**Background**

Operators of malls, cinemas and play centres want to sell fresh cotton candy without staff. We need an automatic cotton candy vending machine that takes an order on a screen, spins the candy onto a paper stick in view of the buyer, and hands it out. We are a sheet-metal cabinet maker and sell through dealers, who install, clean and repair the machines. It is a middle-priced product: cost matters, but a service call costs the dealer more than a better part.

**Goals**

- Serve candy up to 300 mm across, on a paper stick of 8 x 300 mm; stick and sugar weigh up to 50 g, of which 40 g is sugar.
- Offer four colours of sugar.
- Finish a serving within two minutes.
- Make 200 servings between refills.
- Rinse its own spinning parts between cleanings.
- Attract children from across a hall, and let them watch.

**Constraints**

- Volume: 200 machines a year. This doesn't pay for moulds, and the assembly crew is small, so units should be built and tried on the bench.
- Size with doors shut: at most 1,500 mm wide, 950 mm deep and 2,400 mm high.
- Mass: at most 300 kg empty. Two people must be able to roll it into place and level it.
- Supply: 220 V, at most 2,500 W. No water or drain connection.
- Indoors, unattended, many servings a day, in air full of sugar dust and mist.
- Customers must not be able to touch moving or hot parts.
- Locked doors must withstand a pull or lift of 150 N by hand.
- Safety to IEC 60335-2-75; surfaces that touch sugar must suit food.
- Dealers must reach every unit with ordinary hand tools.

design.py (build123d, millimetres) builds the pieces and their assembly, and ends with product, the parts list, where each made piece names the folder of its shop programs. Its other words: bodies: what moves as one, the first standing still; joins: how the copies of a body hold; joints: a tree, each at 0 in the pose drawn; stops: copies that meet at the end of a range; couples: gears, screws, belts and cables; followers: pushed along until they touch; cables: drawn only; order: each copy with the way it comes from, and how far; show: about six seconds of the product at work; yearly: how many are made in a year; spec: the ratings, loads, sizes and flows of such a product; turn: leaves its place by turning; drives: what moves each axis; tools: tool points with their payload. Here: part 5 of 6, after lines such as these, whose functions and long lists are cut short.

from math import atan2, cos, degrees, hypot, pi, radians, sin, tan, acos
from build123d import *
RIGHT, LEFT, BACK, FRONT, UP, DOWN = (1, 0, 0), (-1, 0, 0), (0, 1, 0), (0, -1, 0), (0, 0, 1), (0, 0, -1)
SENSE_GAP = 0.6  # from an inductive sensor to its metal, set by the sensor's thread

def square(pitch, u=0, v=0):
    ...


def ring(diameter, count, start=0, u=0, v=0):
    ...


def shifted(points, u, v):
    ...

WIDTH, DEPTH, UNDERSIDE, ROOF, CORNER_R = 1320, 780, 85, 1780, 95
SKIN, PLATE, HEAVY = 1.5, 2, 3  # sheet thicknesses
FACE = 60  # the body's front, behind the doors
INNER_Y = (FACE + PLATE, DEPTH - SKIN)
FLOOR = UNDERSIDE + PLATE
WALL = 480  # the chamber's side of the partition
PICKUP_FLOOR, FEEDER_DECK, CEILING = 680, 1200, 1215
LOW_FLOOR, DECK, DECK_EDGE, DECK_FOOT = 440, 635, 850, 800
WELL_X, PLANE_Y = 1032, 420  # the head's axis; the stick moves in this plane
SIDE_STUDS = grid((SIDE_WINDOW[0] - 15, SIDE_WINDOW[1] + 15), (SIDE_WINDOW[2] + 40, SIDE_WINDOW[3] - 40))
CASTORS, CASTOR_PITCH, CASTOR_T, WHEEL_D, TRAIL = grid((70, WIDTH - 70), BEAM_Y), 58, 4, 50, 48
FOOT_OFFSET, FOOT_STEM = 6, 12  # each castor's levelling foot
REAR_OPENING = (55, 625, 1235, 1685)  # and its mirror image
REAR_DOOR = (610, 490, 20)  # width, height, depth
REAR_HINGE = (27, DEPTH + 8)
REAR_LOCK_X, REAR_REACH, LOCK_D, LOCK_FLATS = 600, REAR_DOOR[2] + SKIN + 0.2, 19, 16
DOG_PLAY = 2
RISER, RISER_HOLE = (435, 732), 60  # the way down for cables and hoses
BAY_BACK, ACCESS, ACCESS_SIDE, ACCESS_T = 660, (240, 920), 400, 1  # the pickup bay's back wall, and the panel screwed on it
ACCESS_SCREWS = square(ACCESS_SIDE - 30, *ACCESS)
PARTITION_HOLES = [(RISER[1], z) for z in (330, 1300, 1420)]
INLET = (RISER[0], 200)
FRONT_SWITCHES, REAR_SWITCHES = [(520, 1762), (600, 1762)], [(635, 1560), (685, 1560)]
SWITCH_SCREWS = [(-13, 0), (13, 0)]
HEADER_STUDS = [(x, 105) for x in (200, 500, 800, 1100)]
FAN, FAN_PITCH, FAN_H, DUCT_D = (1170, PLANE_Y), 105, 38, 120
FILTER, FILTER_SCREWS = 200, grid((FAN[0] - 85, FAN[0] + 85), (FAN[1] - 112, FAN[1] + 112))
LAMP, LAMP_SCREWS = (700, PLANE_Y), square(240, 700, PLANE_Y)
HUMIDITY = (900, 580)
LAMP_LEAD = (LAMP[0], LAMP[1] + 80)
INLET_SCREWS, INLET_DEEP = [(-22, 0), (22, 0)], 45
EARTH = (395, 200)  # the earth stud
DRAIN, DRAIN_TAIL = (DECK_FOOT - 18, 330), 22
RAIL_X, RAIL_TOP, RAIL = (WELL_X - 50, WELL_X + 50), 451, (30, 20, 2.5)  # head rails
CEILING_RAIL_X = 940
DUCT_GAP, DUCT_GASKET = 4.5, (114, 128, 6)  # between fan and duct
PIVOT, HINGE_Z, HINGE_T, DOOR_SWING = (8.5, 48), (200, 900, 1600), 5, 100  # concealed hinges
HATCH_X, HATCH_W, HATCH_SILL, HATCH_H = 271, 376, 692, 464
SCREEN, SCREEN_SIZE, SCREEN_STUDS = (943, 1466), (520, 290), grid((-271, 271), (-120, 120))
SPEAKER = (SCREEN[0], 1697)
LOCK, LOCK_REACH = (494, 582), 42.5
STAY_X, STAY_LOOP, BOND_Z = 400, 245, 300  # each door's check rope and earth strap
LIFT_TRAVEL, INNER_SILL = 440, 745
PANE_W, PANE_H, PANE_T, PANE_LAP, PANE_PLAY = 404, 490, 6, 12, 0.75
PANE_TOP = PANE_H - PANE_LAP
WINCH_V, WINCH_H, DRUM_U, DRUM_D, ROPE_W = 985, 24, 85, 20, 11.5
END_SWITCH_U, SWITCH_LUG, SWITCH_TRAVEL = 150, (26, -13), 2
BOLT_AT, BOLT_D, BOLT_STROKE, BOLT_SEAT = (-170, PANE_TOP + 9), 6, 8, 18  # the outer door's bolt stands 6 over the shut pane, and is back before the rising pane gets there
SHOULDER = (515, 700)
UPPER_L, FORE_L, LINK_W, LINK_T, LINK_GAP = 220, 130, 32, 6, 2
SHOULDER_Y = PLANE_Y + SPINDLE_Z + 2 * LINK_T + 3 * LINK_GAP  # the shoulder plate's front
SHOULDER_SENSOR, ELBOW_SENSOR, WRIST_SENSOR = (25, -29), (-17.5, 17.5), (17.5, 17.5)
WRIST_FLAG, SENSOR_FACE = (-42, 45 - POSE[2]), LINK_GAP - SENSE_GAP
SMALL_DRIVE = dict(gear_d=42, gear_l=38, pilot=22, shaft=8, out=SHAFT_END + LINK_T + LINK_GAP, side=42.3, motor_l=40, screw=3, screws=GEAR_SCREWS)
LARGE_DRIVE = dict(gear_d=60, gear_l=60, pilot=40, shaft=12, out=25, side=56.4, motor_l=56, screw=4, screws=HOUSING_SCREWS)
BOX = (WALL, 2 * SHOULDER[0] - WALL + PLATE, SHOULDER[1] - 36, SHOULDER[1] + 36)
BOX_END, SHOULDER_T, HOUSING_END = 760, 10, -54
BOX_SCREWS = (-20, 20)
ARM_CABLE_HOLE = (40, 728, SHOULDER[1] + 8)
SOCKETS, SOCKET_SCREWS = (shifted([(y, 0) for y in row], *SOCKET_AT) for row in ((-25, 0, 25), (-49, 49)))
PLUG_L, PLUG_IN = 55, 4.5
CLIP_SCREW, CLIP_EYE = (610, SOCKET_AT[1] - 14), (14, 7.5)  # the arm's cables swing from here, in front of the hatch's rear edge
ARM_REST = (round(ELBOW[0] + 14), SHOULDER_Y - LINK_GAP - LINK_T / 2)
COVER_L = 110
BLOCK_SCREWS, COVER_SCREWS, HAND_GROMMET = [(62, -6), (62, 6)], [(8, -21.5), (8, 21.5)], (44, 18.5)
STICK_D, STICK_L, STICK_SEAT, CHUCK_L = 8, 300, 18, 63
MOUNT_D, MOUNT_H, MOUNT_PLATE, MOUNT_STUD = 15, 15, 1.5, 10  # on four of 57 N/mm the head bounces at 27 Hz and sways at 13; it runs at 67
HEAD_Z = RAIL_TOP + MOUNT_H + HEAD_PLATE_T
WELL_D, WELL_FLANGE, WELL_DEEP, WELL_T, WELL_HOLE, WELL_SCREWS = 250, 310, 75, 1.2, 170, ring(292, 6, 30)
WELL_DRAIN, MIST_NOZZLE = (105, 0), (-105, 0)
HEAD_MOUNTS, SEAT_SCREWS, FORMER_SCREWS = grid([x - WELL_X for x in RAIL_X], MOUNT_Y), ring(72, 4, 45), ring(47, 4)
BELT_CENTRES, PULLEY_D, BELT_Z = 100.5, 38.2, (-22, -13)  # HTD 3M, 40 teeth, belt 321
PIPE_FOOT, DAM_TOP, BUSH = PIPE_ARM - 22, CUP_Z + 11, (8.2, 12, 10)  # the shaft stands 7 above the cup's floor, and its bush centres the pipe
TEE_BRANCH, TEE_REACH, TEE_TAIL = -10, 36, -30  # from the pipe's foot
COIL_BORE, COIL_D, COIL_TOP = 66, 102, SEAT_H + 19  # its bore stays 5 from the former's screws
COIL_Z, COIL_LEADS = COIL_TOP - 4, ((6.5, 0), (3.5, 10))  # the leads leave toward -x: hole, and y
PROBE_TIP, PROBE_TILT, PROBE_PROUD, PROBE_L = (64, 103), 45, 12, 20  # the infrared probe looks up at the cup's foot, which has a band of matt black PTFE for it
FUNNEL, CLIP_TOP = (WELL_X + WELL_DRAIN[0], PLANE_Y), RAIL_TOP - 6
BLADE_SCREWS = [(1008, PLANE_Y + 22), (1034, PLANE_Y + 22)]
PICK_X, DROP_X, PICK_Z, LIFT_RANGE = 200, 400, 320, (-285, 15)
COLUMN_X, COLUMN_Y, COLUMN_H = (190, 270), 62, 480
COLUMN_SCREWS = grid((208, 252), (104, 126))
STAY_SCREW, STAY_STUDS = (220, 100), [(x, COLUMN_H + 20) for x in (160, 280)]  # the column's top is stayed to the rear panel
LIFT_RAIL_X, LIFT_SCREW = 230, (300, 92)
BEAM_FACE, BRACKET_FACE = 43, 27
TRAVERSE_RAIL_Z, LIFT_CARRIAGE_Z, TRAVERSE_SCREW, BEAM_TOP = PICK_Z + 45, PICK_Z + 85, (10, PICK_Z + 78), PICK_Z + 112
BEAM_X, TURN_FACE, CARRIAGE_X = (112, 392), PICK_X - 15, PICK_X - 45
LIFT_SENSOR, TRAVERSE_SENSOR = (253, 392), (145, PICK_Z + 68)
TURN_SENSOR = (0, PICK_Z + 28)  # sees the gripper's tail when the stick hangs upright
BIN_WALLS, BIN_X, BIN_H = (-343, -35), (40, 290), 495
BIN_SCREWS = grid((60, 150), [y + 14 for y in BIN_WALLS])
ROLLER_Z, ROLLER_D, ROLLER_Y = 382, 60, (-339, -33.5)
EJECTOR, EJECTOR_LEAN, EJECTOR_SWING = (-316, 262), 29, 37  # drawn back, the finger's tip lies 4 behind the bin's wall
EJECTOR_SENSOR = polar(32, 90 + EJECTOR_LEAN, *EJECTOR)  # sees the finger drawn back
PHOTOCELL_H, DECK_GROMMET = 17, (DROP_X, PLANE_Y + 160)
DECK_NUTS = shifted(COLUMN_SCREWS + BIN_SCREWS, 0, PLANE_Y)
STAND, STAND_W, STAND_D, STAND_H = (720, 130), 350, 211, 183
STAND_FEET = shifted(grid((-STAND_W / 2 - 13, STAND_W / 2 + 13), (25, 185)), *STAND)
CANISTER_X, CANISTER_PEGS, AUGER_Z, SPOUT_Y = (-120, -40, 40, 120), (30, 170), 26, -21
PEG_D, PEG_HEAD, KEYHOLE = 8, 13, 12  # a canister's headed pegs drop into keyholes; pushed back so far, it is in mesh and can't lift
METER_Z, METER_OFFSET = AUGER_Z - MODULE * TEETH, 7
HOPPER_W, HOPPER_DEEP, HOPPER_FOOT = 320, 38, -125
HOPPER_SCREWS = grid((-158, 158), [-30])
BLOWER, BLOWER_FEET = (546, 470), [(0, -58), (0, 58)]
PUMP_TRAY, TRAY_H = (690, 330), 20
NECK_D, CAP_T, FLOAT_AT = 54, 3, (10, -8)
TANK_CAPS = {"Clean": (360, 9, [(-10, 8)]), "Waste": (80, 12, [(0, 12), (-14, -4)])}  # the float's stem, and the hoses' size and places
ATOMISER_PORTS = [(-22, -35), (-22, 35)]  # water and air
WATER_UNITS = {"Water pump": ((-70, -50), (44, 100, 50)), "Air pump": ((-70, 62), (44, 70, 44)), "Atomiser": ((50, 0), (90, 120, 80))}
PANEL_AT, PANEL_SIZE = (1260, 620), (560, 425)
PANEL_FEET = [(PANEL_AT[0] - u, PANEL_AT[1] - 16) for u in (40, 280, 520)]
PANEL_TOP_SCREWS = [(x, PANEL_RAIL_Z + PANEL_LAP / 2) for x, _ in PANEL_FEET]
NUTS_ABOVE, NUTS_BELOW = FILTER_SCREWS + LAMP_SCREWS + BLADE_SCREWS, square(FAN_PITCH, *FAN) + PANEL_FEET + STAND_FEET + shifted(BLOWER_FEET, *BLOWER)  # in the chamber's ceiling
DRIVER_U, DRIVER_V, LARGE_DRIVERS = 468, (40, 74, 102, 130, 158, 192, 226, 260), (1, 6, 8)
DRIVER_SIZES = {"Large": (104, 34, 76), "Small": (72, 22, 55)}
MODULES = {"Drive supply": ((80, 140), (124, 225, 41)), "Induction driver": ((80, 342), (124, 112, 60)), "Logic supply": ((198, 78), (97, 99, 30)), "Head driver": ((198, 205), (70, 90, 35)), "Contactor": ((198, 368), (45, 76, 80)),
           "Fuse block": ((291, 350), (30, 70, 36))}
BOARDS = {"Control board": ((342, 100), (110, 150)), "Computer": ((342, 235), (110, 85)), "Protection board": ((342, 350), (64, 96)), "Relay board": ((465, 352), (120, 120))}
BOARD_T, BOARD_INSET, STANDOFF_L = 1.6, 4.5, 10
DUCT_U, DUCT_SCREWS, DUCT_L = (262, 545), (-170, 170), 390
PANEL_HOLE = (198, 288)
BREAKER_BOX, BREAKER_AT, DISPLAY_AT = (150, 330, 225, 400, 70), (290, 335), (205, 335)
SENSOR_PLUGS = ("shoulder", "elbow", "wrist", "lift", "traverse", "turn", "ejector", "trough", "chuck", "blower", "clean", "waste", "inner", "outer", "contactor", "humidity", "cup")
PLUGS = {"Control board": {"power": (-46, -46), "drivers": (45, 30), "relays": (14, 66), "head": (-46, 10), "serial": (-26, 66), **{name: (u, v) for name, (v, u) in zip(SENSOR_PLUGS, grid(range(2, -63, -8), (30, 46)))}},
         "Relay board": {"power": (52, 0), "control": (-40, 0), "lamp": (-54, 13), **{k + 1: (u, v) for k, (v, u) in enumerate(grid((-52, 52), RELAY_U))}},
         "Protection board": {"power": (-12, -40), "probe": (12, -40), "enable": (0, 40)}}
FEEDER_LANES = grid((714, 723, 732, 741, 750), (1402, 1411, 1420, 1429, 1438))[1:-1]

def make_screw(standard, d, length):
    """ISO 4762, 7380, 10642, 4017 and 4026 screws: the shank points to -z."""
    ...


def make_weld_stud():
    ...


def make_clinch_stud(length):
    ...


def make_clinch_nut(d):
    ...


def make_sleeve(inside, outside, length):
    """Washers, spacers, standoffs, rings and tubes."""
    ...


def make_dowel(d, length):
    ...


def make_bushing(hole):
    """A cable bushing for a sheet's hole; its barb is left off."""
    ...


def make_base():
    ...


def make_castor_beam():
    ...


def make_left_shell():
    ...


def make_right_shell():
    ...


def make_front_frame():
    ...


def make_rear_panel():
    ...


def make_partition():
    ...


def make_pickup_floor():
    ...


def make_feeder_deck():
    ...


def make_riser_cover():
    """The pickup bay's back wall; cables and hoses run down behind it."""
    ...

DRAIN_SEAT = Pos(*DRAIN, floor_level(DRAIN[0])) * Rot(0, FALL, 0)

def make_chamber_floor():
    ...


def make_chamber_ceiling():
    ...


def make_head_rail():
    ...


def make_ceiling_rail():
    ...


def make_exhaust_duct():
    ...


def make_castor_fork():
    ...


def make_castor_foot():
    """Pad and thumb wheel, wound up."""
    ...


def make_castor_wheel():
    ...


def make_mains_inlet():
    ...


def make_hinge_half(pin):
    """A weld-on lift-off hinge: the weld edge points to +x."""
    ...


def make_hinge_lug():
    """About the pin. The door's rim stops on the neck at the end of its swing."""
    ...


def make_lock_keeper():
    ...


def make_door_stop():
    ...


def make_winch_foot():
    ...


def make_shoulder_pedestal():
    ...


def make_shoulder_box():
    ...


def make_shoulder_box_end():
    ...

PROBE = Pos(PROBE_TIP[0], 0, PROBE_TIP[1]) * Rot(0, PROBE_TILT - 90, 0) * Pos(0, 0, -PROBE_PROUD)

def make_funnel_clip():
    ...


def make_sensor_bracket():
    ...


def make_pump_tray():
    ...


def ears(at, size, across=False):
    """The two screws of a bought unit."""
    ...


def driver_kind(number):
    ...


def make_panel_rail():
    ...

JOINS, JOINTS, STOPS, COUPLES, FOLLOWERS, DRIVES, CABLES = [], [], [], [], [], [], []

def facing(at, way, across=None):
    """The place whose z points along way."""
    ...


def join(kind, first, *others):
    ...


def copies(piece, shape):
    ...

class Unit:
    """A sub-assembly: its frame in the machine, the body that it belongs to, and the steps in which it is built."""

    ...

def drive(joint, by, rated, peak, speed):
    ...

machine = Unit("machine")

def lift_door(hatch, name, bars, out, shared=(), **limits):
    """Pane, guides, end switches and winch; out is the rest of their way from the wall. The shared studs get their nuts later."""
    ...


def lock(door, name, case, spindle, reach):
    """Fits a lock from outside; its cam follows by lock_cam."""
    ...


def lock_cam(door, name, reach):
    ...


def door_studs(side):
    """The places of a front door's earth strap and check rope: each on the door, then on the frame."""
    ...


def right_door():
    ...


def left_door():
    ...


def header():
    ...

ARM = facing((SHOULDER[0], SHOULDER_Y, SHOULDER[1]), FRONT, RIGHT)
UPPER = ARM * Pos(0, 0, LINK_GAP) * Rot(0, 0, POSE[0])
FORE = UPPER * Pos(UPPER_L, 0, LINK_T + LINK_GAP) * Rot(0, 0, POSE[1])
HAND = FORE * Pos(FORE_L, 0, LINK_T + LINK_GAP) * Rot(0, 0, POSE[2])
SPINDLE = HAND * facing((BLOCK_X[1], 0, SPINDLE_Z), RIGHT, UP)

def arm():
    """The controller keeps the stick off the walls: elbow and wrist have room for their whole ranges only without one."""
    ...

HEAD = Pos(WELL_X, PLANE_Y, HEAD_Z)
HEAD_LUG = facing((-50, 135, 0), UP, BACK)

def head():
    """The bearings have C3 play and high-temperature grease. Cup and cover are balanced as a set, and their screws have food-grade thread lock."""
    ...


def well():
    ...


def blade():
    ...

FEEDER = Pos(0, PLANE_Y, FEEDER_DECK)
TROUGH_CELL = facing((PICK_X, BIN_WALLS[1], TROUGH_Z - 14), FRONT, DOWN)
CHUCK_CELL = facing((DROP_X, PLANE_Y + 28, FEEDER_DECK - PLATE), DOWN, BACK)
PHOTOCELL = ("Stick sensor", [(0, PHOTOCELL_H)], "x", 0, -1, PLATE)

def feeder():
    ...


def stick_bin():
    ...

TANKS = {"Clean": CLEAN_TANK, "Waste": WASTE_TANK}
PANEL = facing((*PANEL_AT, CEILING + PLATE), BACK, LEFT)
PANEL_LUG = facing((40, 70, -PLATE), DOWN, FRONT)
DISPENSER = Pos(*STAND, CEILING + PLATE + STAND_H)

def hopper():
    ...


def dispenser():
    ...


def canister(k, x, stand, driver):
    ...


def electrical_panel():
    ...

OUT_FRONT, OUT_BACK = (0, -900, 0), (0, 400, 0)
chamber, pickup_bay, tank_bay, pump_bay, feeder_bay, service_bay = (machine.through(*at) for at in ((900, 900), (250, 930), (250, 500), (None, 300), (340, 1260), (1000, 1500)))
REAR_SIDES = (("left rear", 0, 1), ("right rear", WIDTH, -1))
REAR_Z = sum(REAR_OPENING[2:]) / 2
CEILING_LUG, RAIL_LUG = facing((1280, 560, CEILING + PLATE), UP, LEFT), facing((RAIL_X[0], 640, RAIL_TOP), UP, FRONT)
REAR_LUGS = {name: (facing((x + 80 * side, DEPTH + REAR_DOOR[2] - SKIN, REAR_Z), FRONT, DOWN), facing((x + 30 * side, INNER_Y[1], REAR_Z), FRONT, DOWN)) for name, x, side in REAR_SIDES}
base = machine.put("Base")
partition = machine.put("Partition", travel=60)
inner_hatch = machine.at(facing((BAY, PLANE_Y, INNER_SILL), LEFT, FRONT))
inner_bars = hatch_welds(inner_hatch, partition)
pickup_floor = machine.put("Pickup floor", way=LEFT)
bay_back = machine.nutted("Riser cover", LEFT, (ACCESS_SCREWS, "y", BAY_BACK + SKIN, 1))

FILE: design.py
feeder_deck = machine.nutted("Feeder deck", LEFT, (DECK_NUTS, "z", FEEDER_DECK - PLATE, -1))
join("weld", feeder_deck, machine.at(CHUCK_CELL).put("Sensor bracket"))
chamber_floor = machine.nutted("Chamber floor", RIGHT, (shifted(WELL_SCREWS, WELL_X, PLANE_Y), "z", DECK - PLATE, -1), ([ARM_REST], "z", LOW_FLOOR - PLATE, -1))
pedestal = machine.put("Shoulder pedestal", way=RIGHT)
box = machine.nutted("Shoulder box", RIGHT, (SOCKET_SCREWS + [CLIP_SCREW], "x", BOX[1] - PLATE, -1))
join("weld", partition, pickup_floor, bay_back, feeder_deck, chamber_floor, box)
join("weld", pedestal, chamber_floor, box)
join("weld", box, machine.put("Shoulder box end", way=BACK))
ceiling = machine.nutted("Chamber ceiling", RIGHT, (NUTS_ABOVE, "z", CEILING + PLATE, 1), (NUTS_BELOW, "z", CEILING, -1))
machine.weld_stud(ceiling, CEILING_LUG)
panel_rail = machine.nutted("Panel rail", RIGHT, (PANEL_TOP_SCREWS, "y", PANEL_AT[1] - 2 * PLATE, -1))
rear = machine.nutted("Rear panel", BACK, (shifted(INLET_SCREWS, *INLET), "y", INNER_Y[1], -1, 3))
join("weld", rear, *machine.pattern("Weld stud", shifted(STAY_STUDS, 0, FEEDER_DECK), "y", INNER_Y[1], -1))
for on_door, on_cabinet in REAR_LUGS.values():
    machine.weld_stud(rear, on_cabinet)
join("press", rear, machine.put("Earth stud", facing((EARTH[0], DEPTH, EARTH[1]), FRONT), BACK))
rails = [machine.put("Head rail", Pos(x, 0, RAIL_TOP), FRONT, 750) for x in RAIL_X]
rails.append(machine.put("Ceiling rail", Pos(CEILING_RAIL_X, 0, CEILING), FRONT, 750))
join("weld", ceiling, partition, rails[2])
join("weld", rear, base, partition, chamber_floor, ceiling, *rails)
clip = machine.put("Funnel clip", Pos(*FUNNEL, CLIP_TOP), RIGHT, 250)
join("weld", rails[1], clip)
machine.weld_stud(rails[0], RAIL_LUG)
left_side = Unit("left side")
left_shell = left_side.put("Left shell")
left_side.studs(left_shell, HEADER_STUDS[:2], "z", ROOF - SKIN, 1)
machine.mount(left_side, (-1, 0, 1))
join("weld", left_shell, base, rear, partition, pickup_floor, bay_back, feeder_deck)
right_side = Unit("right side")
right_shell = right_side.put("Right shell")
right_side.studs(right_shell, SIDE_STUDS, "x", WIDTH, -1, 15)
right_side.studs(right_shell, HEADER_STUDS[2:], "z", ROOF - SKIN, 1)
join("weld", right_shell, right_side.put("Exhaust duct", Pos(*FAN, CEILING + PLATE + FAN_H + DUCT_GAP), DOWN))
machine.mount(right_side, RIGHT, 800)
join("weld", right_shell, left_shell, base, rear, chamber_floor, ceiling)
join("weld", panel_rail, partition, right_shell)
frame = machine.put("Front frame", way=FRONT)
join("weld", frame, left_shell, right_shell, base, partition, chamber_floor, ceiling, *rails, machine.put("Lock keeper", Pos(0, 0, LOCK[1]), FRONT))
for x, side in ((0, 1), (WIDTH, -1)):
    for z in HINGE_Z:
        pin_at = Pos(x + side * PIVOT[0], PIVOT[1], z - HINGE_T)
        lug = machine.put("Hinge lug", pin_at * (Pos(0, 0, HINGE_T) if side > 0 else Rot(0, 180, 0)), FRONT)
        join("weld", frame, lug)
        join("press", lug, machine.put("Hinge pin", pin_at))
    for on_door, on_cabinet in door_studs(side).values():
        machine.weld_stud(frame, on_cabinet)
for name, x, side in REAR_SIDES:
    for z in (REAR_Z - 170, REAR_Z + 170):
        join("weld", rear, machine.put("Hinge pin half", facing((x + side * REAR_HINGE[0], REAR_HINGE[1], z), UP, FRONT), BACK))

# After coating: castors and small fittings
for k, (x, y) in enumerate(CASTORS, 1):
    axle = (x - TRAIL, y, WHEEL_D / 2)
    machine.step([machine.copy("Castor fork", Pos(x, y, UNDERSIDE)), machine.copy("Castor foot", Pos(x + FOOT_OFFSET, y, UNDERSIDE)), machine.copy("Castor wheel", facing(axle, BACK), f"wheel {k}")], DOWN)
    machine.screws("ISO7380 M6x12", square(CASTOR_PITCH, x, y), "z", UNDERSIDE - CASTOR_T, -1, 100)
    machine.joint(f"wheel {k}", axle, BACK)
machine.step([machine.copy("Hinge washer", Pos(x, PIVOT[1], z)) for x in (PIVOT[0], WIDTH - PIVOT[0]) for z in HINGE_Z])
join("press", partition, *machine.through(700, None).pattern("Large bushing", PARTITION_HOLES, "x", WALL, 1))
join("press", partition, *chamber.pattern("Small bushing", [ARM_CABLE_HOLE[1:]], "x", WALL, 1, path=[(30, 0, 0), (0, -320, 0)]))
join("press", pickup_floor, *tank_bay.pattern("Large bushing", [RISER], "z", PICKUP_FLOOR - SKIN, -1))
join("press", feeder_deck, *feeder_bay.pattern("Large bushing", [RISER], "z", FEEDER_DECK, 1))
join("press", feeder_deck, *feeder_bay.pattern("Grommet", [DECK_GROMMET], "z", FEEDER_DECK, 1))
join("press", ceiling, *service_bay.pattern("Grommet", [LAMP_LEAD], "z", CEILING + PLATE, 1))
machine.put("Mains inlet", facing((INLET[0], DEPTH, INLET[1]), BACK, LEFT), BACK, 60)
machine.screws("ISO7380 M3x6", shifted(INLET_SCREWS, *INLET), "y", DEPTH + 3, 1)
for x, z in FRONT_SWITCHES:
    service_bay.put("Front interlock", facing((x, INNER_Y[0], z), FRONT, RIGHT), BACK, 70)
    machine.screws("ISO7380 M3x6", shifted(SWITCH_SCREWS, x, z), "y", FACE, -1)
for x, z in REAR_SWITCHES:
    machine.put("Rear interlock", facing((x, INNER_Y[1], z), BACK, UP), FRONT)
    machine.screws("ISO7380 M3x6", [(x + v, z + u) for u, v in SWITCH_SCREWS], "y", DEPTH, 1)
side_wall = machine.at(facing((WIDTH - SKIN - 4 - SKIN, 0, 0), RIGHT, BACK))
for piece, level in (("Side pane", SKIN), ("Side pane frame", 0)):
    side_wall.put(piece, Pos(0, 0, level), path=[(0, 0, -200), (-900, 0, 0)])
side_wall.nuts(SIDE_STUDS, "z", 0, -1)
join("glue", chamber_floor, chamber.at(DRAIN_SEAT).put("Floor drain", travel=250))
machine.pattern("Arm rest", [ARM_REST], "z", LOW_FLOOR, 1)
sockets = Unit("arm sockets")
sockets.put("Socket plate")
sockets.pattern("Arm socket", SOCKETS, "x", BOX[1] + PLATE, 1)
sockets.pattern("Socket nut", SOCKETS, "x", BOX[1], -1)
machine.mount(sockets, path=[(40, 0, 0), (250, 0, 200), OUT_FRONT])
chamber.screws("ISO7380 M4x6", SOCKET_SCREWS, "x", BOX[1] + PLATE, 1)
machine.through(None, 1000).pattern("Humidity sensor", [HUMIDITY], "z", CEILING, -1)
service_bay.pattern("Sensor nut", [HUMIDITY], "z", CEILING + PLATE, 1)
earth = tank_bay.at(facing((EARTH[0], INNER_Y[1], EARTH[1]), FRONT, UP))
for piece, level in (("Lock washer", 0), ("Earth lug", 0.6), ("Flange nut", 1.4)):
    earth.put(piece, Pos(0, 0, level))
for name, x, side in REAR_SIDES:
    machine.through(x + 200 * side, None, 400).lug(REAR_LUGS[name][1])
    for piece, (on_door, on_cabinet) in door_studs(side).items():
        machine.lug(on_cabinet, piece)
machine.through(1000, 1300).lug(CEILING_LUG)
machine.lug(RAIL_LUG, path=[(0, 0, 30), (0, -70, 0), (0, 0, -200), (900, 0, 0)])
lift_door(inner_hatch, "inner door", inner_bars, [(900, 0, 0)])
pickup_bay.at(CHUCK_CELL).sensors(*PHOTOCELL)
machine.put("Access panel", path=[(0, -20, 0), (10, 0, 0), OUT_FRONT])
pickup_bay.screws("ISO7380 M4x6", ACCESS_SCREWS, "y", BAY_BACK - ACCESS_T, -1)

# Chamber
join("rests", pump_bay.put("Funnel", Pos(*FUNNEL, CLIP_TOP), path=[(0, 0, 45), (0, -100, 0)]), clip)
for x, y in shifted(HEAD_MOUNTS, WELL_X, PLANE_Y):
    places = (("Mount plate", Pos(x, y, RAIL_TOP)), ("Mount rubber", Pos(x, y, RAIL_TOP + MOUNT_PLATE)), ("Mount plate", facing((x, y, RAIL_TOP + MOUNT_H), DOWN)))
    machine.step([machine.copy(*entry) for entry in places], path=[(0, 0, 300), OUT_FRONT])
machine.mount(head(), path=[(0, 0, 25), (0, -47, 0), (0, 0, 300), OUT_FRONT])
machine.pattern("Mount nut", shifted(HEAD_MOUNTS, WELL_X, PLANE_Y), "z", HEAD_Z, 1, 14)
join("press", "Sugar pipe-1", pump_bay.at(HEAD).put("Rinse tee", Pos(0, 0, PIPE_FOOT), DOWN))
machine.mount(well(), path=[(0, 0, 140), OUT_FRONT])
machine.through(None, 800).screws("ISO7380 M4x6", shifted(WELL_SCREWS, WELL_X, PLANE_Y), "z", DECK + WELL_T, 1)
arm_unit, chuck = arm()
machine.mount(arm_unit, path=[(0, -180, 0), (0, 0, 240), (250, 0, 0), OUT_FRONT])
chamber.screws("ISO7380 M3x8", [(SHOULDER[0] + u, SHOULDER_Y + SHOULDER_T / 2) for u in BOX_SCREWS], "z", BOX[3], 1)
chamber.screws("ISO7380 M3x8", [(SHOULDER_Y + SHOULDER_T / 2, SHOULDER[1] + v) for v in BOX_SCREWS], "x", BOX[1], 1)
chamber.pattern("Arm plug", SOCKETS, "x", BOX[1] + PLATE - PLUG_IN, 1)
chamber.put("Cable clip", facing((BOX[1], *CLIP_SCREW), RIGHT, BACK), RIGHT)
chamber.screws("ISO7380 M4x6", [CLIP_SCREW], "x", BOX[1] + 1.5, 1, 20)
machine.at(SPINDLE, "spindle").put("Paper stick", Pos(0, 0, STICK_SEAT), path=[(0, 0, 60), (0, 150, 0), (900, 0, 0)])
machine.through(900, 1100).put("Chamber lamp", Pos(*LAMP, CEILING), DOWN)
chamber.screws("ISO7380 M4x8", LAMP_SCREWS, "z", CEILING - 4, -1)
fan = Unit("fan", Pos(*FAN, CEILING + PLATE))
fan_parts = fan.step([fan.copy("Fan frame"), fan.copy("Fan impeller", body="fan")])
join("glue", fan_parts[0], fan.put("Duct gasket", Pos(0, 0, FAN_H)))
drive("fan", fan_parts, 0.02, 0.03, 16000)
machine.mount(fan, path=[(0, -150, 0), (0, 0, 80), OUT_FRONT])
fan.joint("fan", (0, 0, FAN_H / 2), UP)
for side in (-1, 1):
    machine.at(fan.frame).through(None, None, 900 * side).screws("ISO4762 M4x45", [p for p in square(FAN_PITCH) if p[1] * side > 0], "z", FAN_H, 1)
chamber.put("Filter", Pos(*FAN, CEILING - 8), DOWN)
chamber.pattern("Filter spacer", FILTER_SCREWS, "z", CEILING, -1)
chamber.put("Filter frame", Pos(*FAN, CEILING - 8 - SKIN), DOWN)
chamber.screws("ISO7380 M4x16", FILTER_SCREWS, "z", CEILING - 8 - SKIN, -1)
machine.mount(blade(), path=[(0, 0, -60), OUT_FRONT])
chamber.screws("ISO7380 M4x8", BLADE_SCREWS, "z", CEILING - HEAVY, -1)

# Upper bays
machine.mount(feeder(), path=[(0, 0, 5), OUT_FRONT])
machine.through(None, 1300, 400).screws("ISO7380 M4x8", shifted(COLUMN_SCREWS, 0, PLANE_Y), "z", FEEDER_DECK + HEAVY, 1)
machine.at(FEEDER).put("Column stay", path=[(0, -14, 0), (-30, 0, 0), (0, 0, 2), OUT_FRONT])
machine.through(None, None).at(FEEDER).screws("ISO7380 M4x8", [STAY_SCREW], "z", COLUMN_H + PLATE, 1)
machine.through(200, 1715).nuts(shifted(STAY_STUDS, 0, FEEDER_DECK), "y", INNER_Y[1] - PLATE, -1)
machine.mount(stick_bin(), path=[(0, 0, 5), (10, 0, 0), OUT_FRONT])
feeder_bay.screws("ISO7380 M4x6", shifted(BIN_SCREWS, 0, PLANE_Y), "z", FEEDER_DECK + PLATE, 1)
machine.mount(electrical_panel(), path=[(0, 40, 0), (0, 0, 22), OUT_BACK])
machine.through(1000, 1300).screws("ISO7380 M4x6", PANEL_FEET, "z", CEILING + 2 * PLATE, 1)
machine.screws("ISO7380 M4x6", PANEL_TOP_SCREWS, "y", PANEL_AT[1], 1)
machine.put("Blower", Pos(*BLOWER, CEILING + PLATE))
machine.through(None, 1400).screws("ISO7380 M4x8", shifted(BLOWER_FEET, *BLOWER), "z", CEILING + PLATE + 4, 1)
dispenser_unit, stand, driving_gears = dispenser()
machine.mount(dispenser_unit, path=[(0, 0, 22), OUT_FRONT])
machine.through(None, 1300).screws("ISO7380 M4x6", STAND_FEET, "z", CEILING + 2 * PLATE, 1)
for k, x in enumerate(CANISTER_X):
    machine.mount(canister(k + 1, x, stand, driving_gears[k]), path=[(0, -KEYHOLE, 0), (0, 0, 15), OUT_FRONT])
machine.mount(hopper(), path=[(0, 0, -10), OUT_FRONT])
machine.at(DISPENSER).pattern("Thumb screw", HOPPER_SCREWS, "y", -PLATE, -1, 200)

# Lower bays
tray = pump_bay.at(Pos(*PUMP_TRAY, FLOOR + TRAY_H))
for name, (at, size) in WATER_UNITS.items():
    tray.put(name, Pos(*at))
    tray.screws("ISO7380 M4x8", ears(at, size), "z", 4, 1)
for piece, port in zip(("Supply tee", "Check valve"), shifted(ATOMISER_PORTS, *WATER_UNITS["Atomiser"][0])):
    tray.put(piece, Pos(*port, WATER_UNITS["Atomiser"][1][2]))
for name, (size, at) in TANKS.items():
    can = Unit(name.lower() + " can", Pos(*at, FLOOR))
    join("rests", can.put(name + " tank"), base)
    can.put(name + " cap", Pos(0, 0, size[2]), travel=TANK_CAPS[name][0] + 20)
    machine.mount(can, path=[(0, 0, 42), OUT_FRONT])

# Doors and header
for name, x, side in REAR_SIDES:
    leaf = Unit(name + " door", facing((x + side * sum(REAR_OPENING[:2]) / 2, DEPTH + REAR_DOOR[2], REAR_Z), BACK, (side, 0, 0)), name + " door")
    tray_copy, plain = leaf.put("Rear door"), Unit(leaf.name, body=leaf.body, steps=leaf.steps)
    for z in (REAR_Z - 170, REAR_Z + 170):
        join("weld", tray_copy, plain.put("Hinge socket half", facing((x + side * REAR_HINGE[0], REAR_HINGE[1], z), UP, (side, 0, 0)), (-side, 0, 0)))
    join("weld", tray_copy, plain.put("Door dog", Pos(x + side * sum(REAR_OPENING[:2]) / 2, DEPTH + REAR_DOOR[2] - SKIN, REAR_OPENING[3] - DOG_PLAY), FRONT))
    plain.weld_stud(tray_copy, REAR_LUGS[name][0])
    plain.lug(REAR_LUGS[name][0])
    lock_at = leaf.at(Pos(REAR_LOCK_X - sum(REAR_OPENING[:2]) / 2, 0))
    lock(lock_at, name + " lock", "Cam lock barrel", "Cam lock plug", REAR_REACH)
    pin, axis = (x + side * REAR_HINGE[0], REAR_HINGE[1], REAR_Z), (0, 0, side)
    machine.mount(leaf, path=[(0, 0, 0.01), (0, 0, 22), OUT_BACK], turn={"at": pin, "axis": axis, "angle": 90})
    lock_cam(machine.through(531 - 15 * side, 1600).at(lock_at.frame), name + " lock", REAR_REACH)
    machine.joint(leaf.body, pin, axis, range=[0, 155], holds_by="hand", lifts_off=True, after={name + " lock": 90})
join("glue", frame, machine.put("Door gasket", way=FRONT))
machine.mount(right_door(), path=[(0, 0, 26), (0, -200, 0)])
machine.mount(left_door(), path=[(0, 0, 26), (0, -200, 0)])
machine.mount(header())
machine.nuts(HEADER_STUDS, "z", ROOF + SKIN, 1)


# ---------------------------------------------------------------- cables and hoses
# Ties and adhesive mounts hold them every 200, and ear clamps hold the hoses on their tails; these are left off


def run(body, *corners):
    """A stretch of cable on one body, by its corners."""
    return body, [Vector(corner) for corner in corners]


def cable(d, *runs, finish="black rubber"):
    """Corners are rounded to 3.2 d; from one run to the next the cable hangs free."""
    points = []
    for body, at in runs:
        ways = [(b - a).normalized() for a, b in zip(at, at[1:])]
        stations = [(at[0], ways[0])]
        for corner, before, after in zip(at[1:], ways, ways[1:]):
            back = 3.2 * d * tan(radians(before.get_angle(after)) / 2)
            stations += [(corner - before * back, before), (corner + after * back, after)] * (back > 0.2)
        points += [[body, [round(v, 2) for v in point], [round(v, 4) for v in way]] for point, way in [*stations, (at[-1], ways[-1])]]
    CABLES.append({"d": d, "finish": finish, "through": points})


def wire(d, *corners, **more):
    cable(d, run("frame", *corners), **more)


def from_lug(place, length):
    """Out of an eye's crimp, and straight on."""
    return [machine.at(place).point(18 + along, 0, 3.4) for along in (0, length)]


def on_panel(u, v, z):
    return machine.at(PANEL).point(u, v, z)


def plug(board, name):
    (u, v), (du, dv) = BOARDS[board][0], PLUGS[board][name]
    return on_panel(u + du, v + dv, STANDOFF_L - PLATE + BOARD_T)


def terminal(module, du=0):
    (u, v), (w, h, deep) = MODULES[module]
    return on_panel(u + du, v - h / 2 + 7, deep - 12)


def driver_terminal(number, du):
    return on_panel(DRIVER_U + du, DRIVER_V[number - 1] + 3, DRIVER_SIZES[driver_kind(number)][2] + 12)


def computer_port(du):
    u, v = BOARDS["Computer"][0]
    return on_panel(u + du, v + 34, STANDOFF_L - PLATE + BOARD_T + 15)


def off_panel(start, y):
    """Out from a terminal to that depth, and on to the panel's edge."""
    return [start, (start[0], y, start[2]), (690, y, start[2])]


def off_driver(number):
    w, thick, deep = DRIVER_SIZES[driver_kind(number)]
    x, y, z = on_panel(DRIVER_U + w / 2 - 3, DRIVER_V[number - 1] + 3, deep + 6)
    return [(x, y, z), (690, y, z)]


def patch(a, b, lane, d=3, finish="black rubber"):
    """From terminal to terminal, by the wire duct in the middle of the panel."""
    x, y, deep = PANEL_AT[0] - DUCT_U[0] + 4 * (lane % 4) - 6, 724 + 4 * (lane % 9), PANEL_AT[1] + 9 + 5 * (lane // 4)
    duct = [(x, y, a[2]), (x, deep, a[2]), (x, deep, b[2]), (x, y, b[2])] if abs(a[2] - b[2]) > 7 * d else []
    wire(d, a, (a[0], y, a[2]), *duct, (b[0], y, b[2]), b, finish=finish)


def to_feeder(start, x):
    """Through the partition's upper hole, to x in the feeder bay."""
    y, z = next(feeder_lanes)
    return [*start, (540, y, z), (x, y, z)]


def riser(y, offset, foot):
    """Through the partition's middle hole, and down the riser to the height of foot."""
    x, top = RISER[0] - offset, PARTITION_HOLES[1][1] + offset
    return [(540, y, top), (x, y, top), (x, y, foot)]


def rise(corners, z):
    return [*corners, (*corners[-1][:2], z)]


feeder_lanes, LOW = iter(FEEDER_LANES[4:-4] + FEEDER_LANES[:3]), PARTITION_HOLES[0][1]
HOSE, EARTH_WIRE, RED = "white silicone", "green plastic", "red plastic"
MAINS_D, FEED_D = 7.5, 7  # cores of 1.5 mm2
sensors = {name: off_panel(plug("Control board", name), 720 + 4 * (k % 10)) for k, name in enumerate(SENSOR_PLUGS)}
relays = {k: off_panel(plug("Relay board", k), 668 + 5 * (k % 6)) for k in range(1, 13)}

# Mains, earth and the panel's own wiring
breaker_x, _, breaker_z = on_panel(*BREAKER_AT, 0)
inlet_y = DEPTH - INLET_DEEP
wire(8, (INLET[0], inlet_y, INLET[1] - 3), (INLET[0], 680, INLET[1] - 3), (INLET[0], 680, 280), (395, 738, 380), *reversed(riser(738, 14, 520)), (660, 738, 1314), (660, 580, 1314), (breaker_x - 9, 580, 1314), (breaker_x - 9, 580, breaker_z - 41))
wire(3, (INLET[0], inlet_y, INLET[1] + 7), (INLET[0], 718, INLET[1] + 7), (EARTH[0], 718, 245), (EARTH[0], INNER_Y[1] - 3.2, 245), (EARTH[0], INNER_Y[1] - 3.2, EARTH[1] + 18), finish=EARTH_WIRE)
wire(3, *from_lug(PANEL * PANEL_LUG, 28), *reversed(from_lug(CEILING_LUG, 42)), finish=EARTH_WIRE)
wire(3, *from_lug(HEAD * HEAD_LUG, 12), *reversed(from_lug(RAIL_LUG, 12)), finish=EARTH_WIRE)
for name, x, side in REAR_SIDES:
    on_door, on_cabinet = REAR_LUGS[name]
    cable(3, run("frame", *from_lug(on_cabinet, 50), (x + 62 * side, INNER_Y[1] - 14, REAR_Z - 96)), run(name + " door", (x + 80 * side, DEPTH + 2, REAR_Z - 96), *reversed(from_lug(on_door, 60))), finish=EARTH_WIRE)
for name, side in (("left door", 1), ("right door", -1)):
    (on_door, on_frame), (door_eye, frame_eye) = door_studs(side).values()
    cable(3, run("frame", *from_lug(on_frame, 50)), run(name, *reversed(from_lug(on_door, 50))), finish=EARTH_WIRE)
    eye, turn = from_lug(door_eye, 14)
    cable(2, run("frame", *from_lug(frame_eye, STAY_LOOP)), run(name, (turn[0], 48, ROOF - STAY_LOOP - 34), (turn[0], 48, turn[2] - 30), turn, eye), finish="stainless steel")
hole_x, _, hole_z = on_panel(*PANEL_HOLE, 0)
for x, y, dx, end in ((breaker_x + 12, 560, -9, terminal("Contactor", -10)), (breaker_x + 12, 572, 0, terminal("Logic supply", -24)), (breaker_x + 3, 584, 9, terminal("Drive supply", -44))):
    wire(MAINS_D, (x, y, breaker_z - 41), (x, y, 1456), (hole_x + dx, y, 1456), (hole_x + dx, y, hole_z), (hole_x + dx, 730, hole_z), (end[0], 730, end[2]), end)
FEEDS = [(terminal("Contactor", 12), terminal("Induction driver", -40), MAINS_D), (terminal("Drive supply", 38), terminal("Fuse block", -8), 8.5), (terminal("Fuse block", -2), terminal("Head driver", -22), FEED_D),
         (terminal("Fuse block", 4), terminal("Contactor", -2), FEED_D), (terminal("Contactor", 5), plug("Relay board", "power"), FEED_D), (terminal("Fuse block", 9), driver_terminal(1, 17), FEED_D)]
for lane, (a, b, d) in enumerate(FEEDS):
    y = 738 + 4 * lane
    wire(d, a, (a[0], y, a[2]), (b[0], y, b[2]), b)
PATCHES = [(plug("Control board", "contactor"), terminal("Contactor", 19), 3), (terminal("Logic supply", 4), plug("Control board", "power"), 3), (terminal("Logic supply", 14), computer_port(-29), 3), (terminal("Logic supply", 24), plug("Protection board", "power"), 3),
           (plug("Control board", "relays"), plug("Relay board", "control"), 5), (plug("Control board", "serial"), computer_port(-9), 3), (plug("Control board", "drivers"), driver_terminal(1, -25), 5),
           (plug("Control board", "head"), terminal("Head driver", -8), 3), (plug("Control board", "head"), terminal("Induction driver", -10), 3), (plug("Protection board", "enable"), terminal("Induction driver", 6), 3)]
for lane, (a, b, d) in enumerate(PATCHES):
    patch(a, b, lane, d)
for number in range(1, len(DRIVER_V)):
    for d, du, finish in ((3, 15, RED), (3, 25, "black plastic"), (4, -30, "grey plastic")):  # 24 V in single cores of 1.5 mm2, and step signals, from driver to driver
        a, b = (driver_terminal(k, du + 5 * (number % 2)) for k in (number, number + 1))
        wire(d, a, (a[0], 724, a[2]), (b[0], 724, b[2]), b, finish=finish)
display_x, _, display_z = on_panel(*DISPLAY_AT, 0)
serial = plug("Control board", "serial")
wire(3, serial, (serial[0], 760, serial[2]), (hole_x, 760, hole_z + 10), (hole_x, 596, hole_z + 10), (hole_x, 596, display_z), (hole_x, 572, display_z))

# Arm
box_z, back_of_motor = ARM_CABLE_HOLE[2], -SMALL_DRIVE["gear_l"] - SMALL_DRIVE["motor_l"]
wire(5, *off_driver(1), *riser(737, -14, SHOULDER[1]), (500, 737, SHOULDER[1]), (500, SHOULDER_Y - HOUSING_END + LARGE_DRIVE["gear_l"] + LARGE_DRIVE["motor_l"], SHOULDER[1]))
x, y, z = machine.at(ARM).point(*SHOULDER_SENSOR, SENSOR_FACE - 21)
wire(3, *sensors["shoulder"], *riser(741, -14, 706), (492, 741, 706), (515, 741, 680), (x, 650, z), (x, y, z))
elbow_seat, wrist_seat, hand_seat = machine.at(UPPER * Pos(UPPER_L, 0)), machine.at(FORE * Pos(FORE_L, 0)), machine.at(HAND * Pos(*HAND_GROMMET))
behind, further = -COVER_L - 18, -COVER_L - 24  # the cables are tied together behind each cover, and hang in a bight between

ARM_RUNS = [[run("shoulder", elbow_seat.point(-70, 0, behind), elbow_seat.point(0, 0, behind), elbow_seat.point(0, 0, back_of_motor))],
            [run("shoulder", elbow_seat.point(-70, 6, behind), elbow_seat.point(0, 6, behind)), run("elbow", wrist_seat.point(-50, 0, further), wrist_seat.point(0, 0, further), wrist_seat.point(0, 0, back_of_motor))],
            [run("shoulder", elbow_seat.point(-70, -6, behind), elbow_seat.point(0, -6, behind)), run("elbow", wrist_seat.point(-50, -8, further), wrist_seat.point(-15, -18, further), wrist_seat.point(0, -30, further)),
             run("wrist", hand_seat.point(0, 0, -60), hand_seat.point(0, 0, 10.5))]]
socket_x, plug_x = BOX[1] + PLATE - 19, BOX[1] + PLATE - PLUG_IN + PLUG_L
for k, (runs, (y, z), (eye_x, eye_z)) in enumerate(zip(ARM_RUNS, SOCKETS, ring(6, 3, 0, BOX[1] + CLIP_EYE[1], CLIP_SCREW[1] + CLIP_EYE[0]))):
    lane, turn, back, front = 719 + 6 * k, plug_x + 18 + 6 * k, CLIP_SCREW[0] + 32 - 5 * k, CLIP_SCREW[0] - 24
    wire(5, *off_driver(k + 2), *riser(lane, -14, box_z), (496, lane, box_z), (socket_x - 13, y, z - 1.5), (socket_x, y, z - 1.5))
    cable(5, run("frame", (plug_x, y, z), (turn, y, z), (turn, back, eye_z), (eye_x, back, eye_z), (eye_x, front, eye_z), (eye_x + 30, front, eye_z)), *runs)
for name, lane, through, (y, z) in zip(("elbow", "wrist"), (714, 745), (720, 736), SOCKETS):
    wire(3, *sensors[name], *riser(lane, -14, box_z + 8), (496, through, box_z + 8), (socket_x - 11, y, z + 3), (socket_x, y, z + 3))
for body, seat, (u, v) in (("shoulder", elbow_seat, ELBOW_SENSOR), ("elbow", wrist_seat, WRIST_SENSOR)):
    tail, corner, end = LINK_T + SENSOR_FACE - 21, (1.155 * u, 1.155 * v), (0.3 * u, 0.3 * v)
    cable(2, run(body, *[seat.point(*p) for p in ((u, v, tail), (u, v, tail - 4), (*corner, -30), (*corner, back_of_motor - 7), (*end, back_of_motor - 7), (*end, back_of_motor))]))


# Head, pumps, sugar and water
def to_lower_bay(start, y, x):
    return [*start, *riser(y, 0, LOW), (x, y, LOW)]


motor_y, tray_z = PLANE_Y + BELT_CENTRES, FLOOR + TRAY_H
wire(7, *to_lower_bay(off_panel(terminal("Head driver", 14), 744), 724, 1125), (1125, motor_y, LOW), (1125, motor_y, 530), (WELL_X + 28, motor_y, 530))
coil_z = HEAD_Z + COIL_Z
wire(6, *to_lower_bay(off_panel(terminal("Induction driver", 36), 734), 732, 958), (958, PLANE_Y, LOW), (958, PLANE_Y, coil_z), (WELL_X - COIL_D / 2, PLANE_Y, coil_z))
wire(3, *off_panel(plug("Protection board", "probe"), 742), *riser(724, 14, LOW - 14), (952, 724, LOW - 14), (952, PLANE_Y + 10, LOW - 14), (952, PLANE_Y + 10, coil_z), (WELL_X - 50, PLANE_Y + 10, coil_z), finish=RED)
probe_tail = [machine.at(HEAD * PROBE).point(0, 0, PROBE_PROUD - PROBE_L - 3 - along) for along in (14, 0)]
wire(3, *sensors["cup"], *riser(718, 14, LOW - 14), (1135, 718, LOW - 14), (1135, 480, 540), *probe_tail)
water, air, atomiser = (shifted([at], *PUMP_TRAY)[0] for at, size in WATER_UNITS.values())
for start, y, (x, end_y), z in ((relays[6], 739, (water[0], water[1] + 30), 44), (relays[7], 744, (air[0], air[1] + 22), 41), (relays[7], 749, (atomiser[0] + 28, atomiser[1] + 44), 80)):
    wire(4, *to_lower_bay(start, y, x), (x, end_y, LOW - 30), (x, end_y, tray_z + z))
feed_y, feed_z = STAND[1] + SPOUT_Y, CEILING + PLATE + STAND_H + HOPPER_FOOT - 17
wire(11, (BLOWER[0] - 36, BLOWER[1] - 70, CEILING + PLATE + 24), (BLOWER[0] - 36, feed_y, feed_z), (STAND[0] - 34, feed_y, feed_z), finish=HOSE)
wire(11, *to_lower_bay([(STAND[0] + 34, feed_y, feed_z), (950, feed_y, feed_z), (950, 540, 1290), (630, 540, 1290), (630, 714, 1300)], 714, WELL_X), (WELL_X, PLANE_Y, LOW), (WELL_X, PLANE_Y, HEAD_Z + PIPE_FOOT + TEE_TAIL), finish=HOSE)
(clean, clean_float), (from_well, from_floor, waste_float) = (shifted([*TANK_CAPS[name][2], FLOAT_AT], *at) for name, (size, at) in TANKS.items())
clean_top, waste_top = (FLOOR + size[2] for size, at in TANKS.values())
wire(3, *sensors["clean"], *riser(720, 7, 560), (*clean_float, 560), (*clean_float, clean_top + CAP_T + 6))
wire(3, *sensors["waste"], *riser(744, 7, LOW + 14), (1180, 744, LOW + 14), (1180, waste_float[1], 356), (*waste_float, 356), (*waste_float, waste_top + CAP_T + 6))
wire(9, (*clean, FLOOR + 3), (*clean, 530), (clean[0], 742, 530), (340, 742, 530), (340, 742, LOW - 14), (water[0] - 10, 742, LOW - 14), (water[0] - 10, water[1] - 30, 260), (water[0] - 10, water[1] - 30, tray_z + 64), finish=HOSE)
ports = shifted(ATOMISER_PORTS, *atomiser)
for (x, y, z), port in zip(((water[0] + 10, water[1] - 30, 64), (air[0] + 10, air[1] - 21, 58)), ports):
    wire(9, (x, y, tray_z + z), (x, y, 255), (*port, 255), (*port, tray_z + 112), finish=HOSE)
(x, y), z, tee_z = ports[0], tray_z + 91, HEAD_Z + PIPE_FOOT + TEE_BRANCH
wire(9, (x, y - 20, z), (x, y - 55, z), (WELL_X, y - 55, z), (WELL_X, y - 55, tee_z), (WELL_X, PLANE_Y - TEE_REACH, tee_z), finish=HOSE)
nozzle = (WELL_X + MIST_NOZZLE[0], PLANE_Y)
wire(9, (*atomiser, tray_z + 96), (*atomiser, 290), (*nozzle, 290), (*nozzle, DECK + WELL_T - WELL_DEEP - 22), finish=HOSE)
wire(12, (*FUNNEL, CLIP_TOP - 40), (*FUNNEL, 392), (*from_well, 345), (*from_well, waste_top - 2), finish=HOSE)
wire(12, *[machine.at(DRAIN_SEAT).point(0, 0, -DRAIN_TAIL - along) for along in (0, 41)], (*from_floor, 369), (*from_floor, waste_top - 2), finish=HOSE)

# Feeder and lift doors
feed = machine.at(FEEDER)
x, y, z = feed.point(LIFT_SCREW[0], LIFT_SCREW[1] + 21.15, COLUMN_H + 36)
wire(5, *rise(to_feeder(off_driver(6), x), z), (x, y, z))
x, y, z = feed.point(LIFT_SENSOR[0], BEAM_FACE + HEAVY + SENSE_GAP + 28, LIFT_SENSOR[1])
wire(3, *rise(to_feeder(sensors["lift"], x), z), (x, y, z))
for d, start, (x, y, z) in ((5, off_driver(7), (BEAM_X[0] - 30, TRAVERSE_SCREW[0] + 21.15, TRAVERSE_SCREW[1])), (3, sensors["traverse"], (TRAVERSE_SENSOR[0], BRACKET_FACE + HEAVY + SENSE_GAP + 28, TRAVERSE_SENSOR[1]))):
    cable(d, run("frame", *rise(to_feeder(start, x), 1650), (x, 690, 1650)), run("lift", feed.point(x, 190, z - 140), feed.point(x, 180, z - 140)), run("lift", feed.point(x, y + 30, z), feed.point(x, y, z)))
for d, start, (x, y, z) in ((5, off_driver(8), (TURN_FACE - 48, 12, PICK_Z)), (3, sensors["turn"], (PICK_X - 10 - SENSE_GAP - 21, *TURN_SENSOR))):
    cable(d, run("frame", *rise(to_feeder(start, 40 + 2 * d), 1350), (40 + 2 * d, 450, 1350)), run("traverse", feed.point(min(x, 130) - 10, y, z), feed.point(x, y, z)))
for d, start, lane, end in ((5, off_driver(5), 25, (TURN_FACE - 48, *EJECTOR)), (3, sensors["ejector"], 31, (PICK_X - 2 - SENSE_GAP - 28, *EJECTOR_SENSOR))):
    x, y, z = feed.point(*end)
    wire(d, *rise(to_feeder(start, lane), z), (lane, y, z), (x, y, z))
x, y, z = feed.point(PICK_X - 70.5, BIN_WALLS[0] - 12.5, ROLLER_Z + 8)
wire(4, *rise(to_feeder(relays[8], 16), z), (16, y + 4, z), (70, y + 4, z), (100, y, z), (x, y, z))
x, y, z = feed.at(TROUGH_CELL).point(22, 0, PHOTOCELL_H)
wire(3, *rise(to_feeder(sensors["trough"], 36), z - 16), (36, y, z - 16), (x, y, z - 16), (x, y, z))
x, y, z = machine.at(CHUCK_CELL).point(22, 0, PHOTOCELL_H)
wire(3, *rise(to_feeder(sensors["chuck"], x), 1235), (*DECK_GROMMET, 1235), (*DECK_GROMMET, z), (x, y, z))
outer_hatch = machine.at(facing((HATCH_X, SKIN, HATCH_SILL), BACK, LEFT))
MOTOR_TAB = (DRUM_U + 8, WINCH_V - 70.5, WINCH_H + PLATE + 12.5)
high, low = PANE_TOP + LIFT_TRAVEL + 10, -PANE_LAP - 10
SWITCH_LEAD = [(END_SWITCH_U + 4, high - 55, 30), (END_SWITCH_U + 4, high, 30), (END_SWITCH_U + 4, high, 9)]
for d, start, ends in ((5, relays[9], [(MOTOR_TAB[0], MOTOR_TAB[1] - 40, MOTOR_TAB[2]), MOTOR_TAB]), (3, sensors["inner"], SWITCH_LEAD)):
    x, y, z = inner_hatch.point(*ends[0])
    wire(d, *rise(to_feeder(start, x), z), *[inner_hatch.point(*p) for p in ends])
for d, start, ends in ((5, relays[11], [(MOTOR_TAB[0], MOTOR_TAB[1] - 40, MOTOR_TAB[2]), MOTOR_TAB]), (3, sensors["outer"], SWITCH_LEAD)):
    z = outer_hatch.point(*ends[0])[2]
    cable(d, run("frame", *rise(to_feeder(start, 115 - 3 * d), 1715), (115 - 3 * d, 66, 1715)), run("left door", (85 - 3 * d, 30, 1640), (85 - 3 * d, 30, z), *[outer_hatch.point(*p) for p in ends]))
_, v, z = MOTOR_TAB
cable(3, run("left door", *[outer_hatch.point(u, level, z) for u, level in ((DRUM_U - 8, v), (DRUM_U - 8, v - 25), (BOLT_AT[0], v - 25), (BOLT_AT[0], BOLT_AT[1] + 12.5))]))
for body, hatch in (("frame", inner_hatch), ("left door", outer_hatch)):  # on from the upper end switch to the lower
    u, z = END_SWITCH_U, 19
    cable(3, run(body, *[hatch.point(*p) for p in ((u - 4, high, 9), (u - 4, high, z), (200, high, z), (200, low, z), (u, low, z), (u, low, 7))]))

# Upper right bay and right door
for k, x in enumerate(CANISTER_X, 1):
    lane, y, z = 650 + 8 * k, STAND[1] + STAND_D - 50, CEILING + PLATE + STAND_H + METER_Z - METER_OFFSET - 17
    wire(4, *relays[k][:2], (lane, *relays[k][2][1:]), (lane, relays[k][2][1], 1255 + 5 * k), (lane, 360, 1255 + 5 * k), (STAND[0] + x, y, 1290), (STAND[0] + x, y, z))
wire(4, *relays[5][:2], (BLOWER[0], *relays[5][2][1:]), (*BLOWER, relays[5][2][2]), (*BLOWER, CEILING + PLATE + 100))
for y, z, ends in ((698, 1236, [(684, 560, 1236), (1080, 560, 1236), (1080, FAN[1] + 30, 1236), (FAN[0] - 60, FAN[1] + 30, 1236)]), (704, 1244, [(684, LAMP_LEAD[1] + 40, 1244), (*LAMP_LEAD, 1244), (*LAMP_LEAD, CEILING - 5)])):
    start = plug("Relay board", "lamp")
    wire(4, start, (start[0], y, start[2]), (684, y, start[2]), (684, y, z), *ends)
x, y, z = BLOWER[0] + 36, BLOWER[1], sensors["blower"][-1][2]
wire(3, *sensors["blower"], (x, sensors["blower"][-1][1], z), (x, y, z), (x, y, CEILING + PLATE + 42))
wire(3, *sensors["humidity"], (650, 700, 1250), (650, 570, 1250), (*HUMIDITY, 1250), (*HUMIDITY, CEILING + 16))
front_ends, rear_ends = [(x, INNER_Y[0] + 28, z) for x, z in FRONT_SWITCHES], [(x, INNER_Y[1] - 28, z) for x, z in REAR_SWITCHES]
start = terminal("Contactor", 18)
wire(4, start, (start[0], 716, start[2]), (rear_ends[1][0], 716, rear_ends[1][2]), rear_ends[1])
wire(4, (rear_ends[1][0], rear_ends[1][1], 1570), (rear_ends[1][0], 726, 1570), (rear_ends[0][0], 726, 1570), (rear_ends[0][0], rear_ends[0][1], 1570))
wire(4, rear_ends[0], (rear_ends[0][0], 700, rear_ends[0][2]), (front_ends[1][0], 700, front_ends[1][2]), front_ends[1])
wire(4, (590, *front_ends[1][1:]), (590, 115, front_ends[1][2]), (front_ends[0][0], 115, front_ends[0][2]), front_ends[0])
patch(terminal("Logic supply", -8), terminal("Contactor", -16), len(PATCHES), 3)
for d, du, x, ends in ((8, 14, 1250, [(1245, 24, 1620), (1245, 20, SCREEN[1] + 60), (SCREEN[0] + SCREEN_SIZE[0] / 2 - 10, 20, SCREEN[1] + 60)]), (3, 18, 1238, [(1180, 20, SPEAKER[1]), (SPEAKER[0] + 16, 20, SPEAKER[1])])):
    x0, y0, z0 = computer_port(du)
    cable(d, run("frame", (x0, y0 - 2, z0), (x0, 740 + d, z0), (x0, 740 + d, 1690), (x, 740 + d, 1690), (x, 80, 1690)), run("right door", *ends))


if __name__ == "__main__":
    assembly = Compound(children=[
        *copies("Base", make_base()),  # Base
        *copies("Castor beam", make_castor_beam()),  # Castor beam
        *copies("Pump tray", make_pump_tray()),  # Pump tray
        *copies("Clinch nut M4", make_clinch_nut(4)),  # Clinch nut M4
        *copies("Partition", make_partition()),  # Partition
        *copies("Clinch stud M5x10", make_clinch_stud(10)),  # Clinch stud M5x10
        *copies("Door stop", make_door_stop()),  # Door stop
        *copies("Winch foot", make_winch_foot()),  # Winch foot
        *copies("Pickup floor", make_pickup_floor()),  # Pickup floor
        *copies("Riser cover", make_riser_cover()),  # Riser cover
        *copies("Feeder deck", make_feeder_deck()),  # Feeder deck
        *copies("Sensor bracket", make_sensor_bracket()),  # Sensor bracket
        *copies("Chamber floor", make_chamber_floor()),  # Chamber floor
        *copies("Shoulder pedestal", make_shoulder_pedestal()),  # Shoulder pedestal
        *copies("Shoulder box", make_shoulder_box()),  # Shoulder box
        *copies("Shoulder box end", make_shoulder_box_end()),  # Shoulder box end
        *copies("Chamber ceiling", make_chamber_ceiling()),  # Chamber ceiling
        *copies("Panel rail", make_panel_rail()),  # Panel rail
        *copies("Weld stud", make_weld_stud()),  # Weld stud
        *copies("Rear panel", make_rear_panel()),  # Rear panel
        *copies("Clinch nut M3", make_clinch_nut(3)),  # Clinch nut M3
        *copies("Earth stud", make_clinch_stud(15)),  # Earth stud
        *copies("Head rail", make_head_rail()),  # Head rail
        *copies("Ceiling rail", make_ceiling_rail()),  # Ceiling rail
        *copies("Funnel clip", make_funnel_clip()),  # Funnel clip
        *copies("Left shell", make_left_shell()),  # Left shell
        *copies("Right shell", make_right_shell()),  # Right shell
        *copies("Clinch stud M5x15", make_clinch_stud(15)),  # Clinch stud M5x15
        *copies("Exhaust duct", make_exhaust_duct()),  # Exhaust duct
        *copies("Front frame", make_front_frame()),  # Front frame
        *copies("Lock keeper", make_lock_keeper()),  # Lock keeper
        *copies("Hinge lug", make_hinge_lug()),  # Hinge lug
        *copies("Hinge pin", make_dowel(6, 20)),  # Hinge pin
        *copies("Hinge pin half", make_hinge_half(True)),  # Hinge pin half
        *copies("Castor fork", make_castor_fork()),  # Castor fork
        *copies("Castor foot", make_castor_foot()),  # Castor foot
        *copies("Castor wheel", make_castor_wheel()),  # Castor wheel
        *copies("Button screw M6x12", make_screw("ISO7380", 6, 12)),  # Button screw M6x12
        *copies("Hinge washer", make_sleeve(6.4, 12, 1.6)),  # Hinge washer
        *copies("Large bushing", make_bushing(RISER_HOLE)),  # Large bushing
        *copies("Small bushing", make_bushing(ARM_CABLE_HOLE[0])),  # Small bushing
        *copies("Grommet", make_bushing(12)),  # Grommet
        *copies("Mains inlet", make_mains_inlet()),  # Mains inlet
        *copies("Button screw M3x6", make_screw("ISO7380", 3, 6)),  # Button screw M3x6
